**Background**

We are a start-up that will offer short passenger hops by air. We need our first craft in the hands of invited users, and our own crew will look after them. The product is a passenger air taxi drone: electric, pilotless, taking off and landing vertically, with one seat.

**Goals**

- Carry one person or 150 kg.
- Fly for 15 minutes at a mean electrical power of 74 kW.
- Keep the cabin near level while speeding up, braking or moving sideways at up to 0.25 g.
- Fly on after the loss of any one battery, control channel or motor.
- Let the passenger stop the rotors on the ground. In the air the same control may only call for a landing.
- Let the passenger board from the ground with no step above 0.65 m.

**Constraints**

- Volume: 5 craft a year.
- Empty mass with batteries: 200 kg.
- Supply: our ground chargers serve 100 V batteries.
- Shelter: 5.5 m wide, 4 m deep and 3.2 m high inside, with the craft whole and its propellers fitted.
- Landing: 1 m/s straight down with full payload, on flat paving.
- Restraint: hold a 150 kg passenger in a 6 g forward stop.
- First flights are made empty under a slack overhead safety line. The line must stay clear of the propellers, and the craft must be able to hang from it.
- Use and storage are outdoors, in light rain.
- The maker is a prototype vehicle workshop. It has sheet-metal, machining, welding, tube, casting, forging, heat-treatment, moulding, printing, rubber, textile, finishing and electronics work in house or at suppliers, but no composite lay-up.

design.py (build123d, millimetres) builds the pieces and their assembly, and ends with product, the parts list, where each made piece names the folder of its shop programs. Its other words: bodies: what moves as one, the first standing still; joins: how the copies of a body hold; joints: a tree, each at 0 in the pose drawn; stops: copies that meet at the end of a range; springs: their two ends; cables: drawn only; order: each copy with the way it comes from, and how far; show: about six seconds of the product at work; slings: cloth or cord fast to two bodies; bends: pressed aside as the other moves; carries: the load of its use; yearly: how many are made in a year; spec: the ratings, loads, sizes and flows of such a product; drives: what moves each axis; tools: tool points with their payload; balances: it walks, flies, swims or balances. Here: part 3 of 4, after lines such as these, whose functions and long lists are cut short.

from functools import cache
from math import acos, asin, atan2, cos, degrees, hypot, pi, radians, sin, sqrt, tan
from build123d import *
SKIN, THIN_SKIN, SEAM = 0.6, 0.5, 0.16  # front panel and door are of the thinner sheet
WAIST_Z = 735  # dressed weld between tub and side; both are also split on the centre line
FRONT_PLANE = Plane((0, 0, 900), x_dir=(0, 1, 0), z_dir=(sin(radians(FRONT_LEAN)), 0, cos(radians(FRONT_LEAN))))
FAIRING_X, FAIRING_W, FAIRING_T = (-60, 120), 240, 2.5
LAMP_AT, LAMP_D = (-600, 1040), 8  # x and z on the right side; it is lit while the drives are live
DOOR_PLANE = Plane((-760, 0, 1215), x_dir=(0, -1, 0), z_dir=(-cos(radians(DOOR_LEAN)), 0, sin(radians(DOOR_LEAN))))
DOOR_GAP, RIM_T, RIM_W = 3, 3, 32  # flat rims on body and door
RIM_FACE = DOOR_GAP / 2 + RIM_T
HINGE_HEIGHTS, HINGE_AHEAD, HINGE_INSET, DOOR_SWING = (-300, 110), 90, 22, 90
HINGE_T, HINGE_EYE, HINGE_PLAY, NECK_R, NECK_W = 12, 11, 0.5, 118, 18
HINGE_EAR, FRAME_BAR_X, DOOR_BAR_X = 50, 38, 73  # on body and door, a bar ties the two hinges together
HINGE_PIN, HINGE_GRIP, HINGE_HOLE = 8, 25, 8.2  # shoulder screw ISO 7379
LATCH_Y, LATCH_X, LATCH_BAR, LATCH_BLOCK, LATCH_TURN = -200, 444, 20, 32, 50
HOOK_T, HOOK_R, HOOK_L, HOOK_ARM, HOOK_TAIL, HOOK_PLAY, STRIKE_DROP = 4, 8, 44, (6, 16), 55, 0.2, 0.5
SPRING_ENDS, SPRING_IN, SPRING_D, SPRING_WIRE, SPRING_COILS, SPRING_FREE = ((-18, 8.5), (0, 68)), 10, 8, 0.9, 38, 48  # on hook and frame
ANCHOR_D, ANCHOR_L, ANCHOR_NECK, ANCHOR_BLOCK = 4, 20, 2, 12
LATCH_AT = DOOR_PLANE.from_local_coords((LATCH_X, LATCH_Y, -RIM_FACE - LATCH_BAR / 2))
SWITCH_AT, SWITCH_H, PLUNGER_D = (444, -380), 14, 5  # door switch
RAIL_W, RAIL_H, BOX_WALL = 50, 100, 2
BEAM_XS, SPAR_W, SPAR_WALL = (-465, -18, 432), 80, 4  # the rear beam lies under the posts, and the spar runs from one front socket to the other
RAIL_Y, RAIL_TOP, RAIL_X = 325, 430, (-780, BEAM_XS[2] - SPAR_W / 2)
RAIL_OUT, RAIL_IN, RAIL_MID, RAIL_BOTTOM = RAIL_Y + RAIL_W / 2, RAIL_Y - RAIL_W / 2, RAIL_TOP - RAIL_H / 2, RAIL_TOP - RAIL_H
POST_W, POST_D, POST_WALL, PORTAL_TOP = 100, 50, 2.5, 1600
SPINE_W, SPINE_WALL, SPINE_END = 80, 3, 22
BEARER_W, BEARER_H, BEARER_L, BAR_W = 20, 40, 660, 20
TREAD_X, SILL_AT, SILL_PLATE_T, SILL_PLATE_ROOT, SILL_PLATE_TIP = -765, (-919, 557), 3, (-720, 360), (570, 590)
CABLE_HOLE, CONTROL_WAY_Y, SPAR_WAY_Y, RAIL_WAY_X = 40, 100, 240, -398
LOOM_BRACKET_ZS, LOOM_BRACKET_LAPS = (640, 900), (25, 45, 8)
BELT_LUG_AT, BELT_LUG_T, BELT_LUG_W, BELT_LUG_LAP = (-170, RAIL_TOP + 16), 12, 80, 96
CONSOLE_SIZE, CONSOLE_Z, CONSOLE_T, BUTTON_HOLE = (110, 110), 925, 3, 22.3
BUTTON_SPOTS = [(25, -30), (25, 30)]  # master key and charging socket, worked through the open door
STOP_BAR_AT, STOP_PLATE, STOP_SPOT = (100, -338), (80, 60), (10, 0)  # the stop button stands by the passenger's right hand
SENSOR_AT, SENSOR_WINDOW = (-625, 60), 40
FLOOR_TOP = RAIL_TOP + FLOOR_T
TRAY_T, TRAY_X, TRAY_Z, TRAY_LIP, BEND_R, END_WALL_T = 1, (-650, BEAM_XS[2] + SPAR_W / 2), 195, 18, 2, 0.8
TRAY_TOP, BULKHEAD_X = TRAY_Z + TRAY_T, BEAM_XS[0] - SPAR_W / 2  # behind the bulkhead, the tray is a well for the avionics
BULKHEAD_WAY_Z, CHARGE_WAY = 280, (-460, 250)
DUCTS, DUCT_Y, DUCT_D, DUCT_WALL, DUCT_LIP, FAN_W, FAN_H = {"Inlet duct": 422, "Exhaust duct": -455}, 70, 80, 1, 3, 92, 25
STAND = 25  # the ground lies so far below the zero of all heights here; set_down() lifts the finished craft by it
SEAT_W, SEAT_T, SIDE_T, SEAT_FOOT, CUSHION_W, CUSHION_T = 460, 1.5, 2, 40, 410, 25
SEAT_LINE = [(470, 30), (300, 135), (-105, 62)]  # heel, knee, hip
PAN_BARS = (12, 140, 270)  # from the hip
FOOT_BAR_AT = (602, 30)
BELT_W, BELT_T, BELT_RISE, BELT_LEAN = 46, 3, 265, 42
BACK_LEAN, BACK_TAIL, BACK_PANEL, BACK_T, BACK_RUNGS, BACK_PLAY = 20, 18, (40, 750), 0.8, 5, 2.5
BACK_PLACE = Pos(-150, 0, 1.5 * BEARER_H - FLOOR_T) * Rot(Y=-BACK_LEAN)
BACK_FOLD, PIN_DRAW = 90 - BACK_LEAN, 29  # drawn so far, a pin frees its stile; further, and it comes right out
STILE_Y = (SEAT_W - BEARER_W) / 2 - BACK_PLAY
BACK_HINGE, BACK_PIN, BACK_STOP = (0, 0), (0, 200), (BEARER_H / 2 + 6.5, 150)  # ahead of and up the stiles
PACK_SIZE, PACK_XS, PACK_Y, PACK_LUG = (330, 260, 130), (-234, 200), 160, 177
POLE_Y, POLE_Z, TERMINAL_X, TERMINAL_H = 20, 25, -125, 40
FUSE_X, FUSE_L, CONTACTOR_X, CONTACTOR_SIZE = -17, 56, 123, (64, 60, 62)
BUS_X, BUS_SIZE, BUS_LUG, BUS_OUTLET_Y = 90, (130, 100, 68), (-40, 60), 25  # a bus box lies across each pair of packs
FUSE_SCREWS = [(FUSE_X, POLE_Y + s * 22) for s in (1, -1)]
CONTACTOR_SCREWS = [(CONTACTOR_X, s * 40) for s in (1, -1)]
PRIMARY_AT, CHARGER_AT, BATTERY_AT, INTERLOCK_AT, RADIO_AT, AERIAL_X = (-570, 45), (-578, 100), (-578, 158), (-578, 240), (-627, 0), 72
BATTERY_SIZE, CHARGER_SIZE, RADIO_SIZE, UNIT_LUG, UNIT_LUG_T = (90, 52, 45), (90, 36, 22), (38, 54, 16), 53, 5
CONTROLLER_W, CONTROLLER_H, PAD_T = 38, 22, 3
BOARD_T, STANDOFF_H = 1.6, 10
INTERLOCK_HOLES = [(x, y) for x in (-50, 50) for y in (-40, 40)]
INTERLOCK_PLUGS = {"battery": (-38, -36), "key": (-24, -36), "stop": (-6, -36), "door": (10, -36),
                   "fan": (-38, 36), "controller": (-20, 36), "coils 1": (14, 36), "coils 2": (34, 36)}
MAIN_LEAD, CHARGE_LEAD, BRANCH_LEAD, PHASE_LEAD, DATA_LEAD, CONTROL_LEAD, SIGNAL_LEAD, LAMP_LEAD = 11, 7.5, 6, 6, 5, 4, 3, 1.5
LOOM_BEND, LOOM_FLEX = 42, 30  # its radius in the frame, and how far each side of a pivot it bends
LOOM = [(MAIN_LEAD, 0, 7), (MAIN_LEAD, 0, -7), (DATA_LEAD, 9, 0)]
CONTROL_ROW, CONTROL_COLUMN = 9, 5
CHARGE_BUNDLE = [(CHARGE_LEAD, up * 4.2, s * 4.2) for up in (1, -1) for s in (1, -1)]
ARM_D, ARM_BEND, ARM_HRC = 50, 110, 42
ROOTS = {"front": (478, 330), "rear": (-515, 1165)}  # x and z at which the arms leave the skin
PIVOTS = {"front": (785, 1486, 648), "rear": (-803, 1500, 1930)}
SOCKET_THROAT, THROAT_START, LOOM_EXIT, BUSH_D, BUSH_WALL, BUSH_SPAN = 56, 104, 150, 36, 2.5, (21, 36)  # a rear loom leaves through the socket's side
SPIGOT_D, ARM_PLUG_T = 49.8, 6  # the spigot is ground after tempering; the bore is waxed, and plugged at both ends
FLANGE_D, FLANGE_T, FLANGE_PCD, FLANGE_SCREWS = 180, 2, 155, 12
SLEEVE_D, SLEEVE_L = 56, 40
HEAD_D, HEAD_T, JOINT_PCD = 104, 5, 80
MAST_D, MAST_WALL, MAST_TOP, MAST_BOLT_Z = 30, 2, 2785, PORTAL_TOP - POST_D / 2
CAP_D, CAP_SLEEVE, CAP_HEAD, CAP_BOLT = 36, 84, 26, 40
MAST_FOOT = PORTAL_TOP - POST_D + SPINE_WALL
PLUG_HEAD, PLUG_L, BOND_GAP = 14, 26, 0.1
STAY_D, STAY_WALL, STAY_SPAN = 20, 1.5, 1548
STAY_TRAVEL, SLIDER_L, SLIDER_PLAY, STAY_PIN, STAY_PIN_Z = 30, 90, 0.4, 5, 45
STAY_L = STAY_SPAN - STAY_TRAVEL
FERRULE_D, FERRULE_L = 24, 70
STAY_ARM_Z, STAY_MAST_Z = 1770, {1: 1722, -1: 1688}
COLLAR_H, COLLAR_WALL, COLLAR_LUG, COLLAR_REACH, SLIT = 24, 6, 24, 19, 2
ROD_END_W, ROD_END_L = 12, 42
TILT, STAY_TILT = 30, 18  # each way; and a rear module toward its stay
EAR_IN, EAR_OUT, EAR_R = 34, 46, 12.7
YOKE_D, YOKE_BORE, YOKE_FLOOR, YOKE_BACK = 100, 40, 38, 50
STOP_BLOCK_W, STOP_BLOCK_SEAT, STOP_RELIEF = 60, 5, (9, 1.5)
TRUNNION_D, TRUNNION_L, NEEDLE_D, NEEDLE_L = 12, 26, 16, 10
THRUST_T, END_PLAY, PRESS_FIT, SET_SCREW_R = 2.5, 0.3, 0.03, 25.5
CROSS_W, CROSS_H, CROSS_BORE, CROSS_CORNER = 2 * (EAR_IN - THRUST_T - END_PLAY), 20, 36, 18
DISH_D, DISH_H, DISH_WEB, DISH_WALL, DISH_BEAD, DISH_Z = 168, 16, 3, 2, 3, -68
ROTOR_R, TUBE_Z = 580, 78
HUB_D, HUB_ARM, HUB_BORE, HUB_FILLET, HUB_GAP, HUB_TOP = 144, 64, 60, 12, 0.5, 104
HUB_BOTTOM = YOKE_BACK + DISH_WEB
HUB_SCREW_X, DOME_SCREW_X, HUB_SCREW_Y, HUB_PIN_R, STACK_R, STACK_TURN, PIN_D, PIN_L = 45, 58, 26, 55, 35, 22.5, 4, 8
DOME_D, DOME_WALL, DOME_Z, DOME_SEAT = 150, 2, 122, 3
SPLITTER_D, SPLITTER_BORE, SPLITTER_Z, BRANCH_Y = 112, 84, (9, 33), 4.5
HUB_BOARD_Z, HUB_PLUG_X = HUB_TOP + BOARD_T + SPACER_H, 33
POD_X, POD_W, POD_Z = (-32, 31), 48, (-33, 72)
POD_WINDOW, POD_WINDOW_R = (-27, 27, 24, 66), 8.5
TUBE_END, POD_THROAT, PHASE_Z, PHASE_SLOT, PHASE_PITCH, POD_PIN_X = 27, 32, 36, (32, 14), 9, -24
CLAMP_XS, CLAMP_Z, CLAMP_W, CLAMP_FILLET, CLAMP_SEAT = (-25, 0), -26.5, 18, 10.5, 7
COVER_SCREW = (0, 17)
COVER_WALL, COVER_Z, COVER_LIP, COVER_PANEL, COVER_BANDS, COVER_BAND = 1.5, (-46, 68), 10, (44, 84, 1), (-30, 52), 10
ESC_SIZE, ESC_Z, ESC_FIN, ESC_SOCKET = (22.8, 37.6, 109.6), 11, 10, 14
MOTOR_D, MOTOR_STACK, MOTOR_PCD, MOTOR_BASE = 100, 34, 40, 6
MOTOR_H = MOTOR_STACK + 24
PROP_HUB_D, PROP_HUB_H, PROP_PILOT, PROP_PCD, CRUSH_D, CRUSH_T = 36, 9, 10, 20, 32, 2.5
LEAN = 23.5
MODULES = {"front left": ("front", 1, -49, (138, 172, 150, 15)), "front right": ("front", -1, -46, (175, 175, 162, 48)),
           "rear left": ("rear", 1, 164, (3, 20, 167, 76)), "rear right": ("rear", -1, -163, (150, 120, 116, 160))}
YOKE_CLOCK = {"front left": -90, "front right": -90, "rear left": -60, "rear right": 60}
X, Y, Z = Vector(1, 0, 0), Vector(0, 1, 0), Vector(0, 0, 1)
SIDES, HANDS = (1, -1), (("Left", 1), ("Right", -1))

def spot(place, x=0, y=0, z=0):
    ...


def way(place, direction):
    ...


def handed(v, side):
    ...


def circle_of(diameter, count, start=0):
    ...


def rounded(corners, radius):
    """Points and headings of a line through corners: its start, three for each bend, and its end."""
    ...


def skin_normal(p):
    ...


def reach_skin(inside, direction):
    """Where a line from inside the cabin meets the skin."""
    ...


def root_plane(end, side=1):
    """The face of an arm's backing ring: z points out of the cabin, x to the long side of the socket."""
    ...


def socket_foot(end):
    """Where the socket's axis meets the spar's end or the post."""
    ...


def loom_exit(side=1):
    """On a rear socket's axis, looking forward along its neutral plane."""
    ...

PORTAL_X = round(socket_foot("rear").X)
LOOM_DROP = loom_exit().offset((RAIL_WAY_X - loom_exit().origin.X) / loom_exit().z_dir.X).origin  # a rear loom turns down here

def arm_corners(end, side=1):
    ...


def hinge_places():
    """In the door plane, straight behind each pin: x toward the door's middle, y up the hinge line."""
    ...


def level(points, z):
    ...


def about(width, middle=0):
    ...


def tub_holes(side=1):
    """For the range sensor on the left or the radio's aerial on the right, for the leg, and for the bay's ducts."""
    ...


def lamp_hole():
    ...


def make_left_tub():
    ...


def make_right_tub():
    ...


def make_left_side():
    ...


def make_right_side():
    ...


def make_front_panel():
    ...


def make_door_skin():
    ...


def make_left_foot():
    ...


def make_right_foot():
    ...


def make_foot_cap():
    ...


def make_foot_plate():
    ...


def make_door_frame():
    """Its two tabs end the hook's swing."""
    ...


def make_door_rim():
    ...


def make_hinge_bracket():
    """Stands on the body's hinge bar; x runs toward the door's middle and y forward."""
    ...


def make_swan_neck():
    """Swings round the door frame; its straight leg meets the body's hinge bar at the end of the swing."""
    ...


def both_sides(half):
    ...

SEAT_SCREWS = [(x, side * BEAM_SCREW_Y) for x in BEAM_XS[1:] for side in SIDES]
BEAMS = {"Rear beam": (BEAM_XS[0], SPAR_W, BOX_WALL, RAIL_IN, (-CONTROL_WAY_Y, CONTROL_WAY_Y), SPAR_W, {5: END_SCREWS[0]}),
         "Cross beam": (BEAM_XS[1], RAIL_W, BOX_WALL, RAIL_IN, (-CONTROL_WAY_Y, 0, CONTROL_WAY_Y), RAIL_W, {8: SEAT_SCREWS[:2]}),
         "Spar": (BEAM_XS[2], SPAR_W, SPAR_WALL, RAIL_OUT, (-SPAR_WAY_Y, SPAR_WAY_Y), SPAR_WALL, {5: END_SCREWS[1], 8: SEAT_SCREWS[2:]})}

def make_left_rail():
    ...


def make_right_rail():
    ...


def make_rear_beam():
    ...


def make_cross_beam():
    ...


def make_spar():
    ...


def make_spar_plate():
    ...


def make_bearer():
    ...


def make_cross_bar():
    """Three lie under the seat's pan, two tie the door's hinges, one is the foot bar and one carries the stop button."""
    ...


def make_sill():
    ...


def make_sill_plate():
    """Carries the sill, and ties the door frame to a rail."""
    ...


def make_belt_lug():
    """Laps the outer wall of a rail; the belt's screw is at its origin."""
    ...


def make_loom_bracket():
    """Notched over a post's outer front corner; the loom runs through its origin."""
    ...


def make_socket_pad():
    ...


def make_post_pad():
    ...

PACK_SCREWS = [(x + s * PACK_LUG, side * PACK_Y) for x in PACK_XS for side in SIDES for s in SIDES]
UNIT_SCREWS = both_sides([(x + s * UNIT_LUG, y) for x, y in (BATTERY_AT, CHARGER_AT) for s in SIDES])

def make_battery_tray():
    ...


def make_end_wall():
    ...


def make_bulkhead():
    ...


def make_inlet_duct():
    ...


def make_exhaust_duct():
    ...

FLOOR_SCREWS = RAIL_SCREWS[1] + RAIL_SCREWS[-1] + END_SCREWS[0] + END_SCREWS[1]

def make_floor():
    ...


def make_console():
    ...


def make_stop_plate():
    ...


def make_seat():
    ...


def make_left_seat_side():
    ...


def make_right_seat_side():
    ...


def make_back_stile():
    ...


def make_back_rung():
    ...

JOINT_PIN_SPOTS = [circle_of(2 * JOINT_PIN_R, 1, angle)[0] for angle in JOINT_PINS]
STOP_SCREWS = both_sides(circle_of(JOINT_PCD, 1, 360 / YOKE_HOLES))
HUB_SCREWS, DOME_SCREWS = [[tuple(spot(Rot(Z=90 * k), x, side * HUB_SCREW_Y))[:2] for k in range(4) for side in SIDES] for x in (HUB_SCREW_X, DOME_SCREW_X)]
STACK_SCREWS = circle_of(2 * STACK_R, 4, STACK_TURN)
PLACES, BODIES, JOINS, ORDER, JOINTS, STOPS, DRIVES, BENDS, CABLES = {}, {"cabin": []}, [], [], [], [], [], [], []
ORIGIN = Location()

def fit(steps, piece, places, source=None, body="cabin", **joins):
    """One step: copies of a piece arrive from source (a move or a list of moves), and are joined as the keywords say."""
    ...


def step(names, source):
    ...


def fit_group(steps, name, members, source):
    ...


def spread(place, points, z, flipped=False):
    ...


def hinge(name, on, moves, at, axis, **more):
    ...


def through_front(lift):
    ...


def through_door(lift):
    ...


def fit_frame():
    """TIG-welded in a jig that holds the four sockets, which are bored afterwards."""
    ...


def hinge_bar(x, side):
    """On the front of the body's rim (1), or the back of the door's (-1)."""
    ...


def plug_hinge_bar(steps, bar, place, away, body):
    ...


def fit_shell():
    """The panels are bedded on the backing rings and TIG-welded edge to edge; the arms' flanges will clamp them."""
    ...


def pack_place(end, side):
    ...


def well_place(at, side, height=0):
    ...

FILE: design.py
def interlock_place(side):
    """The coils' sockets face inboard."""
    return well_place(INTERLOCK_AT, side, STANDOFF_H - TRAY_T) * Rot(Z=90 + 90 * side)


def on_skin(opening):
    _, at, normal = opening
    return Plane(at, z_dir=normal)


def aerial_place():
    """Bonded under the mast fairing."""
    roof = reach_skin(Vector(AERIAL_X, 0, WAIST_Z), Z)
    return Plane(roof, z_dir=-skin_normal(roof)).offset(SKIN + FAIRING_T + 2 * BOND_GAP)


def fit_entry(piece, at, out, up=Z, via=(), **joins):
    """A grommet, pushed into a wall from the side that out points to; those that grip cables are set in sealant."""
    fit(ORDER, piece, Plane(at, x_dir=up, z_dir=out), [out * 20, *via, Z * (1000 - at[2]), Y * (1 - at[1]), X * 2000], **joins)


def fit_plugs():
    """End plugs, and a grommet in every wall that a cable passes."""
    for hand, side in HANDS:
        mouth = Plane((RAIL_X[0], side * RAIL_Y, RAIL_MID), x_dir=Y, z_dir=-X)
        fit(ORDER, "Rail plug", mouth, [X * -15, Z * 400, Y * (side * -RAIL_Y), X * -1000], press=[f"{hand} rail-1"])
        mouth = Plane((TREAD_X, side * BEARER_L / 2, RAIL_TOP + BEARER_H / 2), x_dir=X, z_dir=Y * side)
        fit(ORDER, "Bearer plug", mouth, [Y * (side * 15), Z * 50, Y * (side * -RAIL_Y), *through_door(300)], press=["Bearer-1"])
        fit_entry("Spar entry", (RAIL_X[1], side * SPAR_WAY_Y, RAIL_MID), -X, glue=["Spar-1"])
        fit_entry("Loom entry", (RAIL_WAY_X, side * RAIL_IN, RAIL_MID), Y * -side, glue=[f"{hand} rail-1"])
        fit_entry("Frame grommet", (RAIL_WAY_X, side * RAIL_OUT, RAIL_MID), Y * side, via=[X * 80])
        for k, z in enumerate(LOOM_BRACKET_ZS, 1 if side > 0 else 1 + len(LOOM_BRACKET_ZS)):
            fit_entry("Loom entry", (RAIL_WAY_X, side * LOOM_DROP.Y, z + BOX_WALL), Z, Y * -side, [X * 80], glue=[f"Loom bracket-{k}"])
        bush = loom_exit(side).offset(BUSH_SPAN[0])
        fit(ORDER, "Socket bush", bush, [bush.z_dir * 60, Y * (side * -400), X * 2000], glue=[f"Rear {hand.lower()} socket-1"])
        fit_entry("Beam entry", (BULKHEAD_X, side * CONTROL_WAY_Y, RAIL_MID), -X, glue=["Rear beam-1"])
        fit_entry("Bulkhead entry", (BULKHEAD_X, side * CONTROL_WAY_Y, BULKHEAD_WAY_Z), -X, glue=["Bulkhead-1"])
        fit_entry("Frame grommet", (BULKHEAD_X + SPAR_W, side * CONTROL_WAY_Y, RAIL_MID), X)
        for y in BEAMS["Cross beam"][4]:
            fit_entry("Frame grommet", (BEAM_XS[1] + side * RAIL_W / 2, y, RAIL_MID), X * side)
    fit_entry("Charge entry", (CHARGE_WAY[0], -RAIL_IN, CHARGE_WAY[1]), Y, via=[X * 150], glue=["Battery tray-1"])
    fit(ORDER, "Bar plug", Pos(*STOP_BAR_AT, RAIL_TOP + SEAT_W), through_front(30), press=["Cross bar-1"])
    plug_hinge_bar(ORDER, [HINGE_BAR], hinge_bar(FRAME_BAR_X, 1), DOOR_PLANE.z_dir * 600, "cabin")


def fit_supply():
    """The packs go in, and come out, by the door; in service the floor follows them, tilted."""
    fit(ORDER, "Bay fan", [well_place((DUCTS["Exhaust duct"], DUCT_Y), side) for side in SIDES], [X * 150, *through_door(600)], glue=["Battery tray-1"])
    for name, (end, side, _, _) in MODULES.items():
        lid, group = pack_place(end, side), []
        fit(group, "Drive pack", lid * Pos(Z=-PACK_SIZE[2]))
        fit(group, "Fuse", lid * Pos(FUSE_X, POLE_Y), Z * 70)
        fit(group, "Contactor", lid * Pos(X=CONTACTOR_X), Z * 70)
        fit(group, "Screw M5x12", spread(lid, FUSE_SCREWS + CONTACTOR_SCREWS, 4), Z * 80)
        fit_group(ORDER, f"{name} pack", group, through_door(530))
    fit(ORDER, "Screw M6x16", spread(ORIGIN, PACK_SCREWS, TRAY_TOP + 8), through_door(550))
    for end in ROOTS:
        bus = pack_place(end, 0) * Pos(X=BUS_X)
        fit(ORDER, "Bus box", bus, through_door(400))
        fit(ORDER, "Screw M5x12", spread(bus, both_sides([BUS_LUG]), 4), through_door(400))
    fit(ORDER, "Floor", Pos(Z=RAIL_TOP), through_front(400))
    fit(ORDER, "Screw M5x12", spread(ORIGIN, FLOOR_SCREWS, FLOOR_TOP), through_front(400))


def fit_avionics():
    tray, way_in = ["Battery tray-1"], through_door(600)
    for side in SIDES:
        fit(ORDER, "Interlock board", interlock_place(side), way_in)
        fit(ORDER, "Screw M3x8", spread(interlock_place(side), INTERLOCK_HOLES, BOARD_T), way_in)
        fit(ORDER, "Control battery", well_place(BATTERY_AT, side), way_in)
        fit(ORDER, "Charger", well_place(CHARGER_AT, side), way_in)
    fit(ORDER, "Screw M4x10", spread(ORIGIN, UNIT_SCREWS, TRAY_TOP + UNIT_LUG_T), way_in)
    for piece, at, side in (("Flight controller", PRIMARY_AT, 1), ("Flight controller", PRIMARY_AT, -1), ("Radio", RADIO_AT, 1)):
        pad = fit(ORDER, "Damping pad", well_place(at, side), way_in, glue=tray)
        fit(ORDER, piece, well_place(at, side, PAD_T), way_in, glue=pad)
    fit(ORDER, "Range sensor", spread(ORIGIN, [SENSOR_AT], TRAY_Z, True), [X * -55, *way_in], glue=tray)
    aerial, lamp = on_skin(tub_holes(-1)[0]), on_skin(lamp_hole())
    fit(ORDER, "Radio aerial", aerial, aerial.z_dir * 30, glue=["Right tub-1"])
    fit(ORDER, "Armed lamp", lamp, lamp.z_dir * 30, glue=["Right side-1"])


def seat_back(back):
    """The steps that build the seat's back."""
    group, body, (low, high) = [], "seat back", BACK_PANEL
    heights = [low + BAR_W / 2 + (high - low - BAR_W) * k / (BACK_RUNGS - 1) for k in range(BACK_RUNGS)]
    stiles = fit(group, "Back stile", back * Pos(Y=STILE_Y), None, body)
    rungs = fit(group, "Back rung", [back * Pos((BEARER_H - BAR_W) / 2, 0, z) for z in heights], Y * -30, body, weld=stiles)
    stiles = stiles + fit(group, "Back stile", back * Pos(Y=-STILE_Y), Y * -30, body, weld=rungs)
    face = Plane(spot(back, BEARER_H / 2), x_dir=way(back, Z), z_dir=way(back, X))
    panel = fit(group, "Back panel", face, face.z_dir * 15, body, glue=stiles + rungs)
    for side, stile in zip(SIDES, stiles):
        fit(group, "Bearer plug", back * Pos(0, side * STILE_Y, high) * Rot(Z=90), face.x_dir * 20, body, press=[stile])
    fit(group, "Back cushion", face.location * Pos(410, 0, BACK_T), face.z_dir * 15, body, glue=panel)
    return group


def fit_seat():
    group, deck = [], Pos(Z=FLOOR_TOP)
    back, outside = deck * BACK_PLACE, SEAT_W / 2 + SIDE_T
    knee, hip = [spot(deck, x, 0, z) for x, z in SEAT_LINE[1:]]
    pan = Plane(hip, x_dir=knee - hip, z_dir=(knee - hip).cross(Y))
    shell = fit(group, "Seat", deck)
    bars = fit(group, "Cross bar", [pan.location * Pos(x, 0, -(SEAT_T + BAR_W) / 2) for x in PAN_BARS], Z * -140, weld=shell)
    for hand, side in HANDS:
        fit(group, f"{hand} seat side", deck, Y * (side * 20), weld=shell + bars)
    fit(group, "Cross bar", deck * Pos(FOOT_BAR_AT[0], 0, FOOT_BAR_AT[1]), X * 40, weld=[f"{hand} seat side-1" for hand, _ in HANDS])
    fit(group, "Seat cushion", pan.location * Pos(215, 0, SEAT_T / 2), Z * 220, glue=shell)
    stops = []
    for side in SIDES:
        stop, clear = Plane(spot(back, BACK_STOP[0], side * SEAT_W / 2, BACK_STOP[1]), z_dir=Y * -side).location, [Y * (side * -25), X * -220]
        stops += fit(group, "Screw M8x12", stop, clear)
        fit(group, "Lock nut M8", stop * Pos(Z=-SIDE_T) * Rot(X=180), Y * (side * 45))
    fit_group(group, "seat back", seat_back(back), way(back, X * -160))
    for pin, side in zip(PINS_DRAWN, SIDES):
        pivot, lock = [Plane(spot(back, x, side * outside, z), x_dir=way(back, X), z_dir=Y * side) for x, z in (BACK_HINGE, BACK_PIN)]
        fit(group, "Hinge pin", pivot, Y * (side * 80))
        fit(group, "Lock nut M6", pivot.location * Pos(Z=-HINGE_GRIP) * Rot(X=180), [Y * (side * -20), Z * -100])
        fit(group, "Seat pin", lock, Y * (side * 80), pin)
        JOINTS.append({"name": pin, "type": "slide", "on": "cabin", "moves": pin, "at": lock.origin, "axis": lock.z_dir, "range": [0, PIN_DRAW], "comes_out": True})
    fit_group(ORDER, "seat", group, through_door(260))
    fit(ORDER, "Screw M8x16", spread(ORIGIN, SEAT_SCREWS, FLOOR_TOP + SIDE_T), through_door(330))
    hinge("seat back", "cabin", "seat back", back.position, -Y, range=[0, BACK_FOLD], after=PINS_DRAWN, holds_by=["Seat pin-1", "Back stile-1"])
    STOPS.extend({"joint": "seat back", "at": angle, "between": ["Back stile-1", other]} for angle, other in ((0, stops[0]), (BACK_FOLD, "Bearer-1")))


def fit_belt():
    """Its ends are screwed to the frame's lugs, so that the seat bears none of its pull."""
    x, z = BELT_LUG_AT
    fit(ORDER, "Lap belt", Pos(x, 0, z) * Rot(Y=BELT_LEAN), [Vector(150, 0, 200), *through_front(330)])
    for side in SIDES:
        anchor = Plane((x, side * RAIL_OUT, z), z_dir=Y * -side).location
        fit(ORDER, "Screw M10x30", anchor, [Y * (side * -35), *through_front(500)])
        fit(ORDER, "Lock nut M10", anchor * Pos(Z=-BELT_LUG_T - BELT_T) * Rot(X=180), [Y * (side * 20), *through_front(500)])


def fit_controls():
    for piece, at in zip(("Arming key", "Charging socket"), BUTTON_SPOTS):
        fit(ORDER, piece, CONSOLE * Pos(*at, CONSOLE_T), X * -60)
        fit(ORDER, "Button nut", CONSOLE * Pos(*at, -6), [X * 50, *through_front(90)])
    fit(ORDER, "Stop button", STOP_PANEL * Pos(*STOP_SPOT, CONSOLE_T), [X * -60, *through_front(120)])
    fit(ORDER, "Button nut", STOP_PANEL * Pos(*STOP_SPOT, -6), X * 50)
    fit(ORDER, "Door switch", spread(DOOR_PLANE.location, [SWITCH_AT], -RIM_FACE, True), [DOOR_PLANE.z_dir * -10, Y * 300, X * -800], glue=["Door frame-1"])
    fairing = fit(ORDER, "Mast fairing", ORIGIN, [Z * -3, Vector(60, 0, -16), Z * 60], glue=["Left side-1", "Right side-1"])
    fit(ORDER, "Satellite receiver", aerial_place(), through_front(-40), glue=fairing)


def fit_door():
    seal = fit(ORDER, "Door seal", DOOR_PLANE.offset(-DOOR_GAP / 2), DOOR_PLANE.z_dir * 40, glue=["Door frame-1"])
    group = []
    rim = fit(group, "Door rim", DOOR_PLANE.offset(DOOR_GAP / 2), None, "door")
    bar = fit(group, "Cross bar", hinge_bar(DOOR_BAR_X, -1), DOOR_PLANE.z_dir * 30, "door", weld=rim)
    fit(group, "Door skin", DOOR_PLANE, DOOR_PLANE.z_dir * 20, "door", weld=rim)
    necks = fit(group, "Swan neck", [place * Pos(Z=-HINGE_T / 2) for place in HINGES], DOOR_PLANE.z_dir * -30, "door", weld=rim)
    plug_hinge_bar(group, bar, hinge_bar(DOOR_BAR_X, -1), DOOR_PLANE.z_dir * -300, "door")
    inward, up = way(HINGES[0], X), way(HINGES[0], Z)
    fit_group(ORDER, "door", group, [DOOR_PLANE.z_dir * 10, inward * 75, DOOR_PLANE.z_dir * 220])
    for place, side in zip(HINGES, SIDES):
        head, clear = Plane(place.position, z_dir=up * side).offset(HINGE_T / 2).location, [inward * 215, X * 1900]
        fit(ORDER, "Hinge pin", head, [up * (side * 45), *clear])
        fit(ORDER, "Lock nut M6", head * Pos(Z=-HINGE_GRIP) * Rot(X=180), [up * (side * -13), *clear])
    hinge("door", "cabin", "door", HINGES[0].position, -up, range=[0, DOOR_SWING], after={"latch": LATCH_TURN}, holds_by="hand")
    STOPS.append({"joint": "door", "at": DOOR_SWING, "between": [necks[0], HINGE_BAR]})
    BENDS.append(seal + rim)  # shut, the door lies on its seal

    fit(ORDER, "Latch knob", LATCH, Y * -80, "latch")
    over_seat = [Y * LATCH_X, Z * 300, X * 1900]
    group, ends = [], [spot(HOOK, *end, SPRING_IN) for end in SPRING_ENDS]
    hook = fit(group, "Latch hook", HOOK, None, "latch")
    fit(group, "Spring anchor", ANCHORS[0], Y * 20, "latch", press=hook)
    fit_group(ORDER, "hook", group, over_seat)
    fit(ORDER, "Latch washer", HOOK * Pos(Z=HOOK_T), over_seat, "latch")
    fit(ORDER, "Screw M4x10", HOOK * Pos(Z=HOOK_T + 1), over_seat, "latch")
    fit(ORDER, "Spring anchor", ANCHORS[1], over_seat, press=["Anchor block-1"])
    spring = fit(ORDER, "Latch spring", Plane(ends[0], z_dir=ends[1] - ends[0]).offset(ANCHOR_D / 2), over_seat)
    SPRINGS.append({"copy": spring[0], "from": ["latch", ends[0]], "to": ["cabin", ends[1]]})
    hinge("latch", "cabin", "latch", LATCH_AT, Y, range=[0, LATCH_TURN])
    STOPS.extend({"joint": "latch", "at": angle, "between": hook + ["Door frame-1"]} for angle in (0, LATCH_TURN))


def pivot_of(end, side):
    return handed(Vector(PIVOTS[end]), side)


def fit_arm(name, end, side):
    root, head, group = root_plane(end, side).offset(SKIN), joint_frames(name)[0] * Pos(Z=DISH_Z - HEAD_T), []
    tube = fit(group, f"{name.capitalize()} arm", ORIGIN)
    sleeve = fit(group, "Arm sleeve", root.offset(FLANGE_T), root.z_dir * -160, weld=tube)
    fit(group, "Root flange", root, root.z_dir * -120, weld=sleeve)
    sleeve = fit(group, "Arm sleeve", head * Pos(Z=-SLEEVE_L), Z * 60, weld=tube)
    fit(group, "Head flange", head, Z * 20, weld=sleeve)
    first, *_, last = arm_corners(end, side)
    for mouth, sense in ((first, -1), (last, 1)):
        section = min(loom(name), key=lambda plane: (plane.origin - mouth).length)
        plug = Plane(mouth, x_dir=section.x_dir, z_dir=section.z_dir * sense).offset(-ARM_PLUG_T)
        fit(group, "Arm plug", plug, plug.z_dir * 20, glue=tube)
    fit_group(ORDER, f"{name} arm", group, root.z_dir * 130)
    screws = spread(root.location, circle_of(FLANGE_PCD, FLANGE_SCREWS), FLANGE_T)
    for aside in (root.z_dir.cross(Z), Z.cross(root.z_dir)):
        fit(ORDER, "Screw M8x16", [place for place in screws if (place.position - root.origin).dot(aside) > 0], [root.z_dir * 30, aside * 400])


def fit_mast():
    mast = fit(ORDER, "Mast", Pos(Z=MAST_FOOT), Z * 150)
    bolt = Plane((0, 0, MAST_BOLT_Z), z_dir=Y)
    fit(ORDER, "Screw M8x100", bolt.offset(SPINE_W / 2), [Y * 105, *through_front(-150)])
    fit(ORDER, "Lock nut M8", Plane((0, -SPINE_W / 2, MAST_BOLT_Z), z_dir=-Y), [Y * -30, *through_front(-150)])


def fit_front_panel():
    shells = [f"{hand} {panel}-1" for panel in ("tub", "side") for hand, _ in HANDS]
    fit(ORDER, "Front panel", FRONT_PLANE, FRONT_PLANE.z_dir * 600, glue=shells + ["Mast fairing-1"])
    fit(ORDER, "Edge strip", ORIGIN, "wound", glue=shells)


def fit_stays():
    mast = ["Mast-1"]
    for side, hand in ((-1, "right"), (1, "left")):
        x, y, _ = pivot_of("rear", side)
        outer = Plane((x, y, STAY_ARM_Z), x_dir=(-x, -y, 0), z_dir=Z * side).location
        inner = Plane((0, 0, STAY_MAST_Z[side]), x_dir=(x, y, 0), z_dir=Z * -side).location
        across, eye = way(outer, Y), (COLLAR_LUG + ROD_END_W) / 2
        fit(ORDER, "Mast collar", inner, Z * 1150, clamp=mast)
        for turn in (0, 180):
            fit(ORDER, "Arm collar", outer * Rot(Z=turn), way(outer * Rot(Z=turn), Y * 40), clamp=[f"Rear {hand} arm-1"])
        fit(ORDER, "Screw M8x25", Plane(spot(outer, -ARM_D / 2 - COLLAR_REACH, -COLLAR_LUG / 2), z_dir=-across), across * -35)
        eyes = [spot(outer, ARM_D / 2 + COLLAR_REACH, eye), spot(inner, MAST_D / 2 + COLLAR_REACH, eye)]
        middle, group = (eyes[0] + eyes[1]) / 2, []
        ends = [Plane(middle, x_dir=across.cross(p - middle), z_dir=p - middle) for p in eyes]
        mouth = ends[0].offset(STAY_SPAN / 2 - STAY_L)
        tube = fit(group, "Stay", mouth)
        fit(group, "Stay plug", ends[0].offset(STAY_SPAN / 2), ends[0].z_dir * 40, glue=tube)
        fit(group, "Stay slider", ends[1].offset(STAY_SPAN / 2), ends[1].z_dir * SLIDER_L)
        fit(group, "Stay pin", mouth.location * Pos(0, STAY_D / 2, STAY_PIN_Z) * Rot(X=90), mouth.y_dir * 25, press=tube)
        for end, reach in zip(ends, (STAY_SPAN / 2, STAY_SPAN / 2 - STAY_TRAVEL)):
            fit(group, "Stay ferrule", end.offset(reach - FERRULE_L), end.z_dir * 120, glue=tube)
            rod_end = []
            fit(rod_end, "Rod end", end.offset((eyes[0] - middle).length))
            fit(rod_end, "Thin nut M8", end.offset(STAY_SPAN / 2 + PLUG_HEAD), end.z_dir * -30)
            fit_group(group, f"rod end {len(PLACES['Rod end'])}", rod_end, end.z_dir * 30)
        fit_group(ORDER, f"{hand} stay", group, across * 30)
        fit(ORDER, "Screw M8x35", [Plane(p, z_dir=across).offset(ROD_END_W / 2) for p in eyes], across * 45)
    fit(ORDER, "Mast cap", Pos(Z=MAST_TOP), Z * 100, glue=mast)
    for piece, side in (("Screw M6x45", 1), ("Lock nut M6", -1)):
        fit(ORDER, piece, Plane((0, 0, MAST_TOP - CAP_BOLT), z_dir=Y * side).offset(CAP_D / 2), Y * (side * 50))
    fit(ORDER, "Tether eye", Pos(Z=MAST_TOP + CAP_HEAD), Z * 30)


def tilts(name, aim):
    """The angles about the fixed yoke's ears and about the module yoke's at which a module's axis has this aim."""
    axis = way(Rot(Z=-YOKE_CLOCK[name]) * aim, Z)
    return {"lower tilt": degrees(atan2(axis.X, axis.Z)), "upper tilt": -degrees(asin(axis.Y))}


def parked(name):
    return tilts(name, Rot(Z=MODULES[name][2]) * Rot(Y=LEAN))


def joint_frames(name):
    """Fixed yoke, cross, module yoke and module, all at the pivot."""
    end, side, _, _ = MODULES[name]
    first, second = parked(name).values()
    fixed = Pos(pivot_of(end, side)) * Rot(Z=YOKE_CLOCK[name])
    cross = fixed * Rot(Y=first)
    return fixed, cross, cross * Rot(X=second) * Rot(Z=90) * Rot(X=180), cross * Rot(X=second) * Rot(Z=-YOKE_CLOCK[name])


def fit_joint(name):
    """The cups are pressed in with retaining compound; a set screw secures each trunnion."""
    end, _, heading, _ = MODULES[name]
    fixed, cross, moving, module = joint_frames(name)
    bodies, joint = ["cabin", f"{name} cross", f"{name} module"], []
    spider, yokes, stops = fit(joint, "Cross", cross, None, bodies[1]), [], []
    for place, body in ((fixed, bodies[0]), (moving, bodies[2])):
        ears, group = [Plane(place.position, z_dir=way(place, Y * side)) for side in SIDES], []
        yokes += fit(group, "Yoke", place, None, body)
        for side in SIDES[::-1]:
            if end == "rear" and place is fixed and side > 0:
                stops.append((STAY_TILT, fit(group, "Stop block", fixed, Z * 60)))
                fit(group, "Screw M8x16", spread(fixed, STOP_SCREWS, STOP_BLOCK_SEAT - YOKE_FLOOR), Z * 60)
            else:
                pad = place * Pos(Z=-YOKE_FLOOR) * Rot(Z=90 - 90 * (side if place is fixed else -side))
                stops.append((side * TILT, fit(group, "Stop pad", pad, way(place, Z * 60), body, glue=yokes[-1:])))
        for ear in ears:
            fit(group, "Needle bearing", ear.offset(EAR_IN + 1), ear.z_dir * 20, body, press=yokes[-1:])
        fit_group(joint, f"yoke {len(PLACES['Yoke'])}", group, way(place, Z * -60))
        for ear in ears:
            fit(joint, "Thrust washer", ear.offset(CROSS_W / 2), way(place, X * -26), bodies[1])
            fit(joint, "Trunnion", ear.offset(EAR_OUT - TRUNNION_L), ear.z_dir * 35, bodies[1], press=spider)
            top = Plane(spot(cross, z=CROSS_H / 2) + ear.z_dir * SET_SCREW_R, z_dir=way(cross, Z))
            fit(joint, "Set screw", top, [top.z_dir * 6, ear.z_dir * -SET_SCREW_R, way(module, Z * 60)], bodies[1])
    low_dish, group = fit(ORDER, "Boot dish", fixed * Pos(Z=DISH_Z), Z * 20), []
    riser = fit(group, "Riser", fixed * Pos(Z=DISH_Z + DISH_WEB))
    fit(group, "Joint pin", spread(fixed, JOINT_PIN_SPOTS, DISH_Z - HEAD_T), Z * 30, press=riser)
    fit_group(ORDER, f"{name} riser", group, Z * 30)
    fit_group(ORDER, f"{name} joint", joint, Z * 30)
    screws = spread(fixed, circle_of(JOINT_PCD, 4), DISH_Z - HEAD_T, True)
    for pair, side in zip((screws[:2], screws[2:]), SIDES):
        fit(ORDER, "Screw M8x35", pair, [Z * -40, way(fixed, X + Y) * (side * 120)])
    boot = fit(ORDER, "Bellows", Pos(fixed.position) * Rot(Z=heading), [Z * 18, way(module, Z) * 60, Z * 120], tie=low_dish)
    high_dish = fit(ORDER, "Boot dish", module * Pos(Z=HUB_BOTTOM) * Rot(X=180), way(module, Z * 30), bodies[2])
    JOINS.append(boot + high_dish + ["tie"])
    SLINGS.append(boot + [bodies[0], bodies[2]])
    for k, ((tilt, angle), axis) in enumerate(zip(parked(name).items(), (Y, X))):
        ends = [(round(at - angle, 1), stop) for at, stop in stops[2 * k:2 * k + 2]]
        hinge(f"{name} {tilt}", bodies[k], bodies[k + 1], fixed.position, way(cross, axis), range=[at for at, _ in ends], holds_by="load")
        STOPS.extend({"joint": f"{name} {tilt}", "at": at, "between": [yokes[1 - k], *stop]} for at, stop in ends)


def pod_place(name, k):
    return joint_frames(name)[3] * Rot(Z=45 + 90 * k) * Pos(ROTOR_R, 0, TUBE_Z)


def hub_board_place(name):
    return joint_frames(name)[3] * Rot(Z=STACK_TURN) * Pos(Z=HUB_BOARD_Z)


def spin(k):
    """Neighbouring rotors turn opposite ways."""
    return -1 if k % 2 else 1

def fit_module(name):
    module, body = joint_frames(name)[3], f"{name} module"
    hub, up, tubes = module * Rot(Z=45), way(module, Z), []
    base = fit(ORDER, "Hub base", hub, up * 30, body)
    fit(ORDER, "Clocking pin", spread(hub, circle_of(2 * HUB_PIN_R, 4), HUB_BOTTOM), up * 30, body, press=base)
    for k, heading in enumerate(MODULES[name][3]):
        pod, rotor, group, motor = pod_place(name, k), f"{name} rotor {k + 1}", [], []
        seat, out, left = pod * Pos(Z=POD_Z[1]), way(pod, X), way(pod, Y)
        mount = fit(group, "Pod", pod, None, body)
        stator = fit(motor, "Motor base", seat, None, body) + fit(motor, "Motor winding", seat, None, body)
        bell = fit(motor, "Motor bell", seat * Rot(Z=heading - 45 - 90 * k), None, rotor)
        group.append(step(stator + bell, up * 20))
        fit(group, "Screw M5x16", spread(pod, circle_of(MOTOR_PCD, 4, 45), POD_WINDOW[3], True), up * -130, body)
        tubes += fit(group, "Rotor tube", pod * Pos(X=-ROTOR_R), out * -70, body, clamp=mount)
        fit(group, "Clocking pin", pod * Pos(POD_PIN_X, POD_W / 2) * Rot(X=90), left * 15, body, press=mount)
        fit(group, "Screw M5x16", [pod * Pos(x, CLAMP_SEAT, CLAMP_Z) * Rot(X=-90) for x in CLAMP_XS], left * 45, body)
        fit(group, "Speed controller", pod * Pos(POD_X[1], 0, ESC_Z), out * 30, body, glue=mount)
        fit(group, "Pod cover", pod, up * -125, body)
        for side in SIDES:
            head = pod * Pos(COVER_SCREW[0], side * (POD_W / 2 + COVER_WALL + COVER_PANEL[2]), COVER_SCREW[1]) * Rot(X=-90 * side)
            fit(group, "Screw M3x8", head, left * (side * 15), body)
        fit_group(ORDER, rotor, group, up * 40)
        hinge(rotor, body, rotor, seat.position, up)
        DRIVES.append({"joint": rotor, "by": stator[:1] + bell, "rated": 11.2, "peak": 13.4, "speed": 37400, "brake": False})
    cap = fit(ORDER, "Hub cap", hub, up * 40, body, clamp=tubes)
    JOINS.extend([base[0], tube, "clamp"] for tube in tubes)
    fit(ORDER, "Screw M5x35", spread(hub, HUB_SCREWS, HUB_TOP), up * 45, body)
    fit(ORDER, "Screw M8x65", spread(module, circle_of(JOINT_PCD, 4), HUB_TOP), up * 75, body)
    fit(ORDER, "Power splitter", hub * Pos(Z=HUB_TOP), up * 20, body)
    board = hub_board_place(name)
    fit(ORDER, "Board spacer", spread(hub, STACK_SCREWS, HUB_TOP + BOARD_T), up * 20, body)
    carrier = fit(ORDER, "Hub board", board, up * 20, body)
    fit(ORDER, "Screw M3x8", spread(hub, STACK_SCREWS, HUB_BOARD_Z + BOARD_T), up * 20, body)
    pad = fit(ORDER, "Damping pad", board * Pos(Z=BOARD_T), up * 10, body, glue=carrier)
    fit(ORDER, "Flight controller", board * Pos(Z=BOARD_T + PAD_T), up * 10, body, glue=pad)
    fit(ORDER, "Dome", hub, up * 110, body)
    fit(ORDER, "Screw M5x12", spread(hub, DOME_SCREWS, HUB_TOP + DOME_SEAT), up * 110, body)


def fit_propellers():
    rotors = [(name, k) for name in MODULES for k in range(4)]
    for bell, (name, k) in zip(PLACES["Motor bell"], rotors):
        body, up, face = f"{name} rotor {k + 1}", way(bell, Z), bell * Pos(Z=MOTOR_H)
        fit(ORDER, "Anticlockwise propeller" if spin(k) > 0 else "Clockwise propeller", face, up * 20, body)
        fit(ORDER, "Crush plate", face * Pos(Z=PROP_HUB_H), up * 10, body)
        fit(ORDER, "Screw M4x20", spread(face, circle_of(PROP_PCD, 4, 45), PROP_HUB_H + CRUSH_T), up * 30, body)


# ================================================================ wiring
def lead(d, colour, corners, body="cabin", onward=()):
    """A cable through corners, bent at a little over three diameters."""
    points = [[body, p, heading] for p, heading in rounded(corners, 3.3 * d)]
    CABLES.append({"d": d, "finish": f"{colour} rubber", "through": points + list(onward)})


def arch(a, b, z):
    """Up from one point, across at a height, and down to another."""
    a, b = Vector(a), Vector(b)
    return [a, (a.X, a.Y, z), (b.X, b.Y, z), b]


def sections(path, up):
    """A bundle's cross-sections along a rounded line: z runs with it, and x starts as up and follows without twist."""
    planes, last = [], path[0][1]
    for p, heading in path:
        if last.get_angle(heading) > 0.01:
            up = up.rotate(Axis((0, 0, 0), last.cross(heading)), last.get_angle(heading))
        planes.append(Plane(p, x_dir=up, z_dir=heading))
        last = heading
    return planes


def strand(planes, at, body="cabin"):
    return [[body, plane.from_local_coords(tuple(at)), plane.z_dir] for plane in planes]


@cache
def loom(name):
    """From the bus box through spar or rail, socket, arm and the hollow cross; in the arm's long straight it twists to meet the splitter."""
    end, side, _, _ = MODULES[name]
    module, corners, x = joint_frames(name)[3], arm_corners(end, side), spot(pack_place(end, 0), BUS_X - BUS_SIZE[0] / 2).X
    if end == "front":
        run = level([(x, BUS_OUTLET_Y), (x + 50, BUS_OUTLET_Y), (x + 140, SPAR_WAY_Y), (BEAM_XS[2] + 10, SPAR_WAY_Y)], RAIL_MID) + [socket_foot(end)]
    else:
        run = level([(x, BUS_OUTLET_Y), (RAIL_WAY_X, BUS_OUTLET_Y), (RAIL_WAY_X, LOOM_DROP.Y)], RAIL_MID) + [LOOM_DROP, loom_exit().origin]
    path = rounded([handed(Vector(p), side) for p in run] + corners[:1], LOOM_BEND) + rounded(corners, ARM_BEND)[1:] + [(module.position - Z * LOOM_FLEX, Z)]
    planes = sections(path + [(spot(module, z=LOOM_FLEX), way(module, Z))], Z)
    before, after = planes[:-6], planes[-6:]
    twist, length = planes[-1].x_dir.get_signed_angle(way(module, X), planes[-1].z_dir), (after[0].origin - before[-1].origin).length
    turning = [before[-1].location * Pos(Z=length * k / 6) * Rot(Z=twist * k / 6) for k in range(1, 6)]
    return before + [Plane(place) for place in turning + [plane.location * Rot(Z=twist) for plane in after]]


def wire_drive(name, end, side):
    """Pack, fuse, contactor and bus box; and from there to a module's splitter."""
    lid, module, body, planes = pack_place(end, side), joint_frames(name)[3], f"{name} module", loom(name)
    for pole, colour, (d, _, y) in zip(SIDES, POLE_COLOURS, LOOM):
        stations = [TERMINAL_X, *(about(FUSE_L, FUSE_X) if pole > 0 else ()), CONTACTOR_X - CONTACTOR_SIZE[0] / 2]
        for k in range(0, len(stations), 2):
            lead(d, colour, [spot(lid, station, pole * POLE_Y, POLE_Z) for station in stations[k:k + 2]])
        x, _, z = spot(lid, CONTACTOR_X + pole * POLE_Y, 0, POLE_Z)
        lead(d, colour, [(x, side * (PACK_Y - CONTACTOR_SIZE[1] / 2), z), (x, side * BUS_SIZE[1] / 2, z)])
        rise = [spot(module, 0, *at) for at in ((y, LOOM_FLEX), (y, SPLITTER_LEVEL), (pole * SPLITTER_BORE / 2, SPLITTER_LEVEL))]
        last = [[body, p, heading] for p, heading in rounded(rise, SPLITTER_BORE / 2 - abs(y))[:-1]]
        CABLES.append({"d": d, "finish": f"{colour} rubber", "through": strand(planes[:-1], (0, y)) + last})


def wire_bus():
    """The tie between the bus boxes, and each end's link between its two contactors' coils."""
    for colour, (d, _, y) in zip(POLE_COLOURS, LOOM):
        lead(d, colour, [(spot(pack_place(end, 0), BUS_X + BUS_SIZE[0] / 2).X, y, RAIL_MID) for end in ROOTS])
    for end in ROOTS:
        lead(CONTROL_LEAD, "blue", arch(*[spot(pack_place(end, side), CONTACTOR_X, 0, CONTACTOR_SIZE[2]) for side in SIDES], RAIL_TOP - 20))


def wire_module(name):
    body, board = f"{name} module", hub_board_place(name)
    for k in range(4):
        pod, high = pod_place(name, k), SPLITTER_LEVEL - TUBE_Z
        for d, colour, r, y, z in ((BRANCH_LEAD, "red", 20, BRANCH_Y, -2), (BRANCH_LEAD, "black", 20, -BRANCH_Y, -2), (SIGNAL_LEAD, "white", 26, 0, 7)):
            inlet, drop = sqrt((SPLITTER_BORE / 2) ** 2 - y ** 2) - ROTOR_R, r - ROTOR_R
            lead(d, colour, [spot(pod, x, y, height) for x, height in ((inlet, high - z), (drop, high - z), (drop, z), (POD_X[1], z))], body)
        loop, top = -MOTOR_D / 2 - 22, POD_Z[1] + 4.5
        for y in (-PHASE_PITCH, 0, PHASE_PITCH):
            turns = (POD_X[1] - ESC_SOCKET, PHASE_Z), (loop, PHASE_Z), (loop, top), (-sqrt((MOTOR_D / 2 - 1) ** 2 - y ** 2), top)
            lead(PHASE_LEAD, "black", [spot(pod, x, y, z) for x, z in turns], body)
    rim, low = SPLITTER_D / 2 - 2.5, HUB_TOP + SPLITTER_Z[1] - HUB_BOARD_Z
    for corners in ([(rim, low), (rim, 24), (HUB_PLUG_X, 24), (HUB_PLUG_X, BOARD_T)], [(-HUB_PLUG_X, BOARD_T), (-HUB_PLUG_X, 21), (-CONTROLLER_W / 2, 21)]):
        lead(SIGNAL_LEAD, "grey", [spot(board, x, 0, z) for x, z in corners], body)


def wire_channel(side):
    """One control channel. Its ways are given as on the left side."""
    def run(d, colour, corners, **more):
        lead(d, colour, [handed(Vector(corner), side) for corner in corners], **more)

    plugs = {name: handed(spot(interlock_place(side), *at, BOARD_T), side) for name, at in INTERLOCK_PLUGS.items()}
    (x, y), half, hand = PRIMARY_AT, CONTROLLER_W / 2, "left" if side > 0 else "right"
    inner, outer = about(2 * CONTROL_COLUMN, CONTROL_WAY_Y)
    (under, over), (low, high) = about(2 * CONTROL_ROW, RAIL_MID), about(2 * CONTROL_ROW, BULKHEAD_WAY_Z)
    faces = {end: spot(pack_place(end, 0), -PACK_SIZE[0] / 2).X for end in ROOTS}
    for end, lane, pin, coils in zip(ROOTS, (inner, outer), (x + 10, x - 10), sorted((plugs["coils 1"], plugs["coils 2"]), key=lambda p: p.X)):
        planes, body, (d, *at), front = loom(f"{end} {hand}"), f"{end} {hand} module", LOOM[2], end == "front"
        turns = [(150, lane), (230, SPAR_WAY_Y), (300, SPAR_WAY_Y)] if front else [(RAIL_WAY_X, lane), (RAIL_WAY_X, PACK_Y)]
        onward = strand(planes[7 if front else 4:-1], at) + strand([planes[-1], planes[-1].offset(HUB_TOP - LOOM_FLEX)], at, body)
        rise = [planes[-1].from_local_coords((r, 0, z - LOOM_FLEX)) for r, z in ((at[0], HUB_TOP), (at[0], SPLITTER_LEVEL), (SPLITTER_BORE / 2, SPLITTER_LEVEL))]
        onward += [[body, p, heading] for p, heading in rounded(rise, 3.3 * d)[1:]]
        run(d, "grey", [(pin, y - 7, CONTROLLER_TOP), *level([(pin, y - 7), (pin, lane), *turns], over)], onward=onward)
        turns = [(BEAM_XS[0] + 25, lane), (BEAM_XS[0] + 25, 15), (faces[end] + 40, 15), (faces[end] + 40, lane)] * front
        run(d, "grey", [(pin, y + 7, CONTROLLER_TOP), *level([(pin, y + 7), (pin, lane), *turns, (faces[end], lane)], high)])
        contactor = spot(pack_place(end, 0), CONTACTOR_X).X
        run(CONTROL_LEAD, "blue", [coils, *level([(coils.X, coils.Y), (coils.X, lane), (contactor, lane), (contactor, PACK_Y - CONTACTOR_SIZE[1] / 2)], under)])
    fan, motor, battery, charger = plugs["fan"], DUCTS["Exhaust duct"] - 32, TRAY_TOP + BATTERY_SIZE[2], TRAY_TOP + CHARGER_SIZE[2]
    run(CONTROL_LEAD, "black", [fan, *level([(fan.X, fan.Y), (fan.X, outer), (motor, outer)], low), (motor, outer, TRAY_TOP + FAN_H)])
    supply, output = about(-60, CHARGER_AT[0])
    run(CONTROL_LEAD, "orange", [(supply, inner, charger), (supply, inner, low), (faces["rear"], inner, low)])
    run(CONTROL_LEAD, "red", arch((output, CHARGER_AT[1], charger), (output, BATTERY_AT[1] - 12, battery), battery + 17))
    run(CONTROL_LEAD, "red", arch(plugs["battery"], (plugs["key"].X, BATTERY_AT[1] + 12, battery), battery + 17))
    run(CONTROL_LEAD, "grey", arch(plugs["controller"], (x - half - 15, y + 13, PORT_Z), high + 20) + [(x - half, y + 13, PORT_Z)])
    run(SIGNAL_LEAD, "grey", level([(RADIO_AT[0], RADIO_SIZE[1] / 2), (RADIO_AT[0], y), (x - half, y)], PORT_Z))


def wire_switches():
    """Key, stop button and door switch have a pole and a cable for each channel; the cables are tied along the frame."""
    key, stop = [spot(panel, *at, CONSOLE_T - 45) for panel, at in ((CONSOLE, BUTTON_SPOTS[0]), (STOP_PANEL, STOP_SPOT))]
    door = [spot(DOOR_PLANE.location, *SWITCH_AT, -RIM_FACE - SWITCH_H - depth) for depth in (0, 25)]
    flank, low = -RAIL_OUT - 8, RAIL_BOTTOM - 10  # it passes under the belt's lug
    for k, name in enumerate(("key", "stop", "door")):
        x, z = spot(interlock_place(-1), *INTERLOCK_PLUGS[name]).X, RAIL_TOP + 7 + 11 * k
        start, *turns = {"key": [key, key + X * 20, (key.X + 20, key.Y, z), (x, key.Y, z)],
                         "stop": [stop, stop + X * 20, (stop.X + 20, flank, low), (x, flank, low), (x, flank, z)],
                         "door": [*door, (TREAD_X, flank - 12, z), (x, flank - 12, z)]}[name]
        out = (turns[0] - start).normalized()
        for side in SIDES:
            plug, apart = spot(interlock_place(side), *INTERLOCK_PLUGS[name], BOARD_T), Vector(2, 2, 2) * side
            onward = [Vector(turn) + apart for turn in turns] + [(x + apart.X, 0, z + apart.Z)] * (side > 0)
            lead(CONTROL_LEAD, "yellow", [start + apart - out * apart.dot(out), *onward, (plug.X, plug.Y, z + apart.Z), plug])


def wire_sensors():
    (x, y), half = PRIMARY_AT, CONTROLLER_W / 2
    post, roof, sill, behind, over = PORTAL_X - POST_W / 2 - 6, PORTAL_TOP - POST_D - 4, RAIL_TOP + 4, TRAY_X[0] - 15, RAIL_BOTTOM + 10
    lead(SIGNAL_LEAD, "grey", [(x, side * (y - half), PORT_Z) for side in SIDES])
    receiver, lamp = aerial_place().offset(14).origin, on_skin(lamp_hole())
    down = [Vector(p) for p in ((post, RAIL_Y, sill), (x + half + 25, y, sill), (x + half + 25, y, PORT_Z), (x + half, y, PORT_Z))]
    lead(SIGNAL_LEAD, "grey", [receiver, (receiver.X, 0, roof), (post, 0, roof), (post, RAIL_Y, roof), *down])
    pair = rounded([lamp.offset(-20).origin, lamp.offset(-50).origin, (post, -RAIL_Y, LAMP_AT[1]), *(handed(p, -1) for p in down)], 6 * LAMP_LEAD)
    for colour, side in zip(("red", "black"), SIDES):
        CABLES.append({"d": LAMP_LEAD, "finish": f"{colour} rubber", "through": strand(sections(pair, Z), (side * 0.6 * LAMP_LEAD, 0))})
    under, port = TRAY_Z - 8, (x - half, y - 13, PORT_Z)
    lead(SIGNAL_LEAD, "grey", [(SENSOR_AT[0] - 20, SENSOR_AT[1], under), *arch((behind, SENSOR_AT[1], under), Vector(port) - X * 12, over), port])
    aerial, radio = on_skin(tub_holes(-1)[0]), (*RADIO_AT, TRAY_TOP + PAD_T + RADIO_SIZE[2])
    lead(SIGNAL_LEAD, "black", [aerial.offset(-22).origin, aerial.offset(-40).origin, *arch((behind, -SENSOR_AT[1], TRAY_Z - 20), radio, over)])


def wire_charging():
    """Four leads run as a square bundle from the socket into the bay, and part between the packs."""
    socket, (x, z) = spot(CONSOLE, *BUTTON_SPOTS[1], CONSOLE_T - 45), CHARGE_WAY
    planes = sections(rounded([socket, (x, socket.Y, socket.Z), (x, socket.Y, z), (x, 0, z), (x + 100, 0, z)], 4 * CHARGE_LEAD), Z)
    for d, *at in CHARGE_BUNDLE:
        last = planes[-1].from_local_coords(tuple(at))
        port = Vector(PACK_XS[last.Z > z], (PACK_Y - PACK_SIZE[1] / 2) * (1 if last.Y > 0 else -1), last.Z)
        branch = [["cabin", p, heading] for p, heading in rounded([last, (port.X, last.Y, last.Z), port], 3.3 * d)[1:]]
        CABLES.append({"d": d, "finish": "orange rubber", "through": strand(planes, at) + branch})


def check_strap():
    """Webbing, bonded along the roofs of body and door: it is taut just before the swan necks meet their bar."""
    points = []
    for body, offset, drop in (("cabin", -90, 2), ("cabin", -RIM_FACE, RIM_W + 6), ("door", RIM_FACE, RIM_W + 6), ("door", 200, 2)):
        roof = reach_skin(DOOR_PLANE.from_local_coords((0, 0, offset)), DOOR_PLANE.y_dir)
        points.append([body, roof - DOOR_PLANE.y_dir * drop, DOOR_PLANE.z_dir])
    CABLES.append({"d": 2, "finish": "black fabric", "through": points})


SLINGS, SPRINGS = [], []
POLE_COLOURS, SILL_PLATES, HINGE_BAR = ("red", "black"), ["Sill plate-1", "Sill plate-2"], "Cross bar-2"
SPLITTER_LEVEL, CONTROLLER_TOP, PORT_Z = HUB_TOP + sum(SPLITTER_Z) / 2, TRAY_TOP + PAD_T + CONTROLLER_H, TRAY_TOP + PAD_T + 10
PINS_DRAWN = {"left seat pin": PIN_DRAW, "right seat pin": PIN_DRAW}
CONSOLE = Plane((PORTAL_X - POST_W / 2, -RAIL_IN - 5 - CONSOLE_SIZE[0] / 2, CONSOLE_Z), x_dir=-Y, z_dir=-X).location
STOP_PANEL = Plane((STOP_BAR_AT[0] - BAR_W / 2, STOP_BAR_AT[1] + (BAR_W - STOP_PLATE[0]) / 2, RAIL_TOP + SEAT_W - STOP_PLATE[1] / 2), x_dir=-Y, z_dir=-X).location
HINGES = [DOOR_PLANE.location * place * Pos(Z=-HINGE_AHEAD) * Rot(X=-90) for place in hinge_places()]
LATCH = Plane(LATCH_AT, x_dir=DOOR_PLANE.z_dir, z_dir=-Y)
HOOK = Plane(LATCH_AT + Y * HOOK_PLAY, x_dir=DOOR_PLANE.z_dir, z_dir=Y).location
ANCHORS = spread(HOOK, SPRING_ENDS, SPRING_IN + ANCHOR_NECK - ANCHOR_L)


def set_down():
    """Lifts the finished craft, so that it stands on z = 0."""
    rise = Z * STAND
    for places in PLACES.values():
        places[:] = [Pos(rise) * place for place in places]
    for joint in JOINTS:
        joint["at"] = joint["at"] + rise
    for cable in CABLES:
        cable["through"] = [[body, p + rise, heading] for body, p, heading in cable["through"]]
    for spring in SPRINGS:
        for end in ("from", "to"):
            body, p = spring[end]
            spring[end] = [body, p + rise]


def fit_all():
    fit_frame()
    fit_shell()
    fit_plugs()
    fit_supply()
    fit_avionics()
    fit_seat()
    fit_belt()
    fit_controls()
    fit_door()
    check_strap()
    fit_mast()
    fit_front_panel()
    for name, (end, side, _, _) in MODULES.items():
        fit_arm(name, end, side)
        wire_drive(name, end, side)
        fit_joint(name)
    fit_stays()
    for name in MODULES:
        fit_module(name)
        wire_module(name)
    wire_bus()
    for side in SIDES:
        wire_channel(side)
    wire_switches()
    wire_sensors()
    wire_charging()
    fit_propellers()
    set_down()


def copies(piece, shape):
    return [place * shape for place in PLACES[piece]]


def flight(turns, pitch=0, roll=0, yaw=0):
    """All rotors after so many turns, with the modules aimed; for yaw the two sides pitch against each other."""
    move = {}
    for name, (_, side, _, _) in MODULES.items():
        aim = tilts(name, Rot(Y=pitch - side * yaw) * Rot(X=roll))
        move |= {f"{name} {tilt}": round(aim[tilt] - angle, 1) for tilt, angle in parked(name).items()}
        move |= {f"{name} rotor {k + 1}": 360 * turns * spin(k) for k in range(4)}
    return move


def made(folder, material, finish):
    return {"folder": folder, "material": material, "finish": finish}


def unit(name, material, finish, grams, **more):
    return {"bought": name, "material": material, "finish": finish, "grams": grams, **more}


def tapped(d, pitch, points, start, end):
    return [{"male": False, "d": d, "pitch": pitch, "from": [x, y, start], "to": [x, y, end]} for x, y in points]


def stud(d, pitch, start, end):
    return [{"male": True, "d": d, "pitch": pitch, "from": [0, 0, start], "to": [0, 0, end]}]


ALLOY, STRONG_ALLOY, SHEET = "aluminium 6061-T6", "aluminium 7075-T6", "aluminium 5052-H32"
GLOSS_BLACK, MATT_BLACK, ANODISED, BLACK_PLASTIC = "black paint", "#242426 paint", "black anodised", "black plastic"
MOTOR = "brushless outrunner motor 100 mm, stator 34 mm, 75 KV, 100 V, 88 A continuous, 10 kW peak"

if __name__ == "__main__":
    fit_all()
    assembly = Compound(children=[
        *copies("Left tub", make_left_tub()),  # Left tub
        *copies("Right tub", make_right_tub()),  # Right tub
        *copies("Left side", make_left_side()),  # Left side
        *copies("Right side", make_right_side()),  # Right side
        *copies("Door frame", make_door_frame()),  # Door frame
        *copies("Door skin", make_door_skin()),  # Door skin
        *copies("Door rim", make_door_rim()),  # Door rim
        *copies("Left foot", make_left_foot()),  # Left foot
        *copies("Right foot", make_right_foot()),  # Right foot
        *copies("Foot cap", make_foot_cap()),  # Foot cap
        *copies("Foot plate", make_foot_plate()),  # Foot plate
        *copies("Front panel", make_front_panel()),  # Front panel
        *copies("End wall", make_end_wall()),  # End wall
        *copies("Bulkhead", make_bulkhead()),  # Bulkhead
        *copies("Battery tray", make_battery_tray()),  # Battery tray
        *copies("Floor", make_floor()),  # Floor
        *copies("Inlet duct", make_inlet_duct()),  # Inlet duct
        *copies("Exhaust duct", make_exhaust_duct()),  # Exhaust duct
        *copies("Seat", make_seat()),  # Seat
        *copies("Left seat side", make_left_seat_side()),  # Left seat side
        *copies("Right seat side", make_right_seat_side()),  # Right seat side
        *copies("Left rail", make_left_rail()),  # Left rail
        *copies("Right rail", make_right_rail()),  # Right rail
        *copies("Rear beam", make_rear_beam()),  # Rear beam
        *copies("Cross beam", make_cross_beam()),  # Cross beam
        *copies("Spar", make_spar()),  # Spar
        *copies("Spar plate", make_spar_plate()),  # Spar plate
        *copies("Bearer", make_bearer()),  # Bearer
        *copies("Cross bar", make_cross_bar()),  # Cross bar
        *copies("Socket pad", make_socket_pad()),  # Socket pad
        *copies("Post pad", make_post_pad()),  # Post pad
        *copies("Sill", make_sill()),  # Sill
        *copies("Sill plate", make_sill_plate()),  # Sill plate
        *copies("Belt lug", make_belt_lug()),  # Belt lug
        *copies("Loom bracket", make_loom_bracket()),  # Loom bracket
        *copies("Stop plate", make_stop_plate()),  # Stop plate
        *copies("Console", make_console()),  # Console
        *copies("Hinge bracket", make_hinge_bracket()),  # Hinge bracket
        *copies("Swan neck", make_swan_neck()),  # Swan neck
        *copies("Back stile", make_back_stile()),  # Back stile
        *copies("Back rung", make_back_rung()),  # Back rung
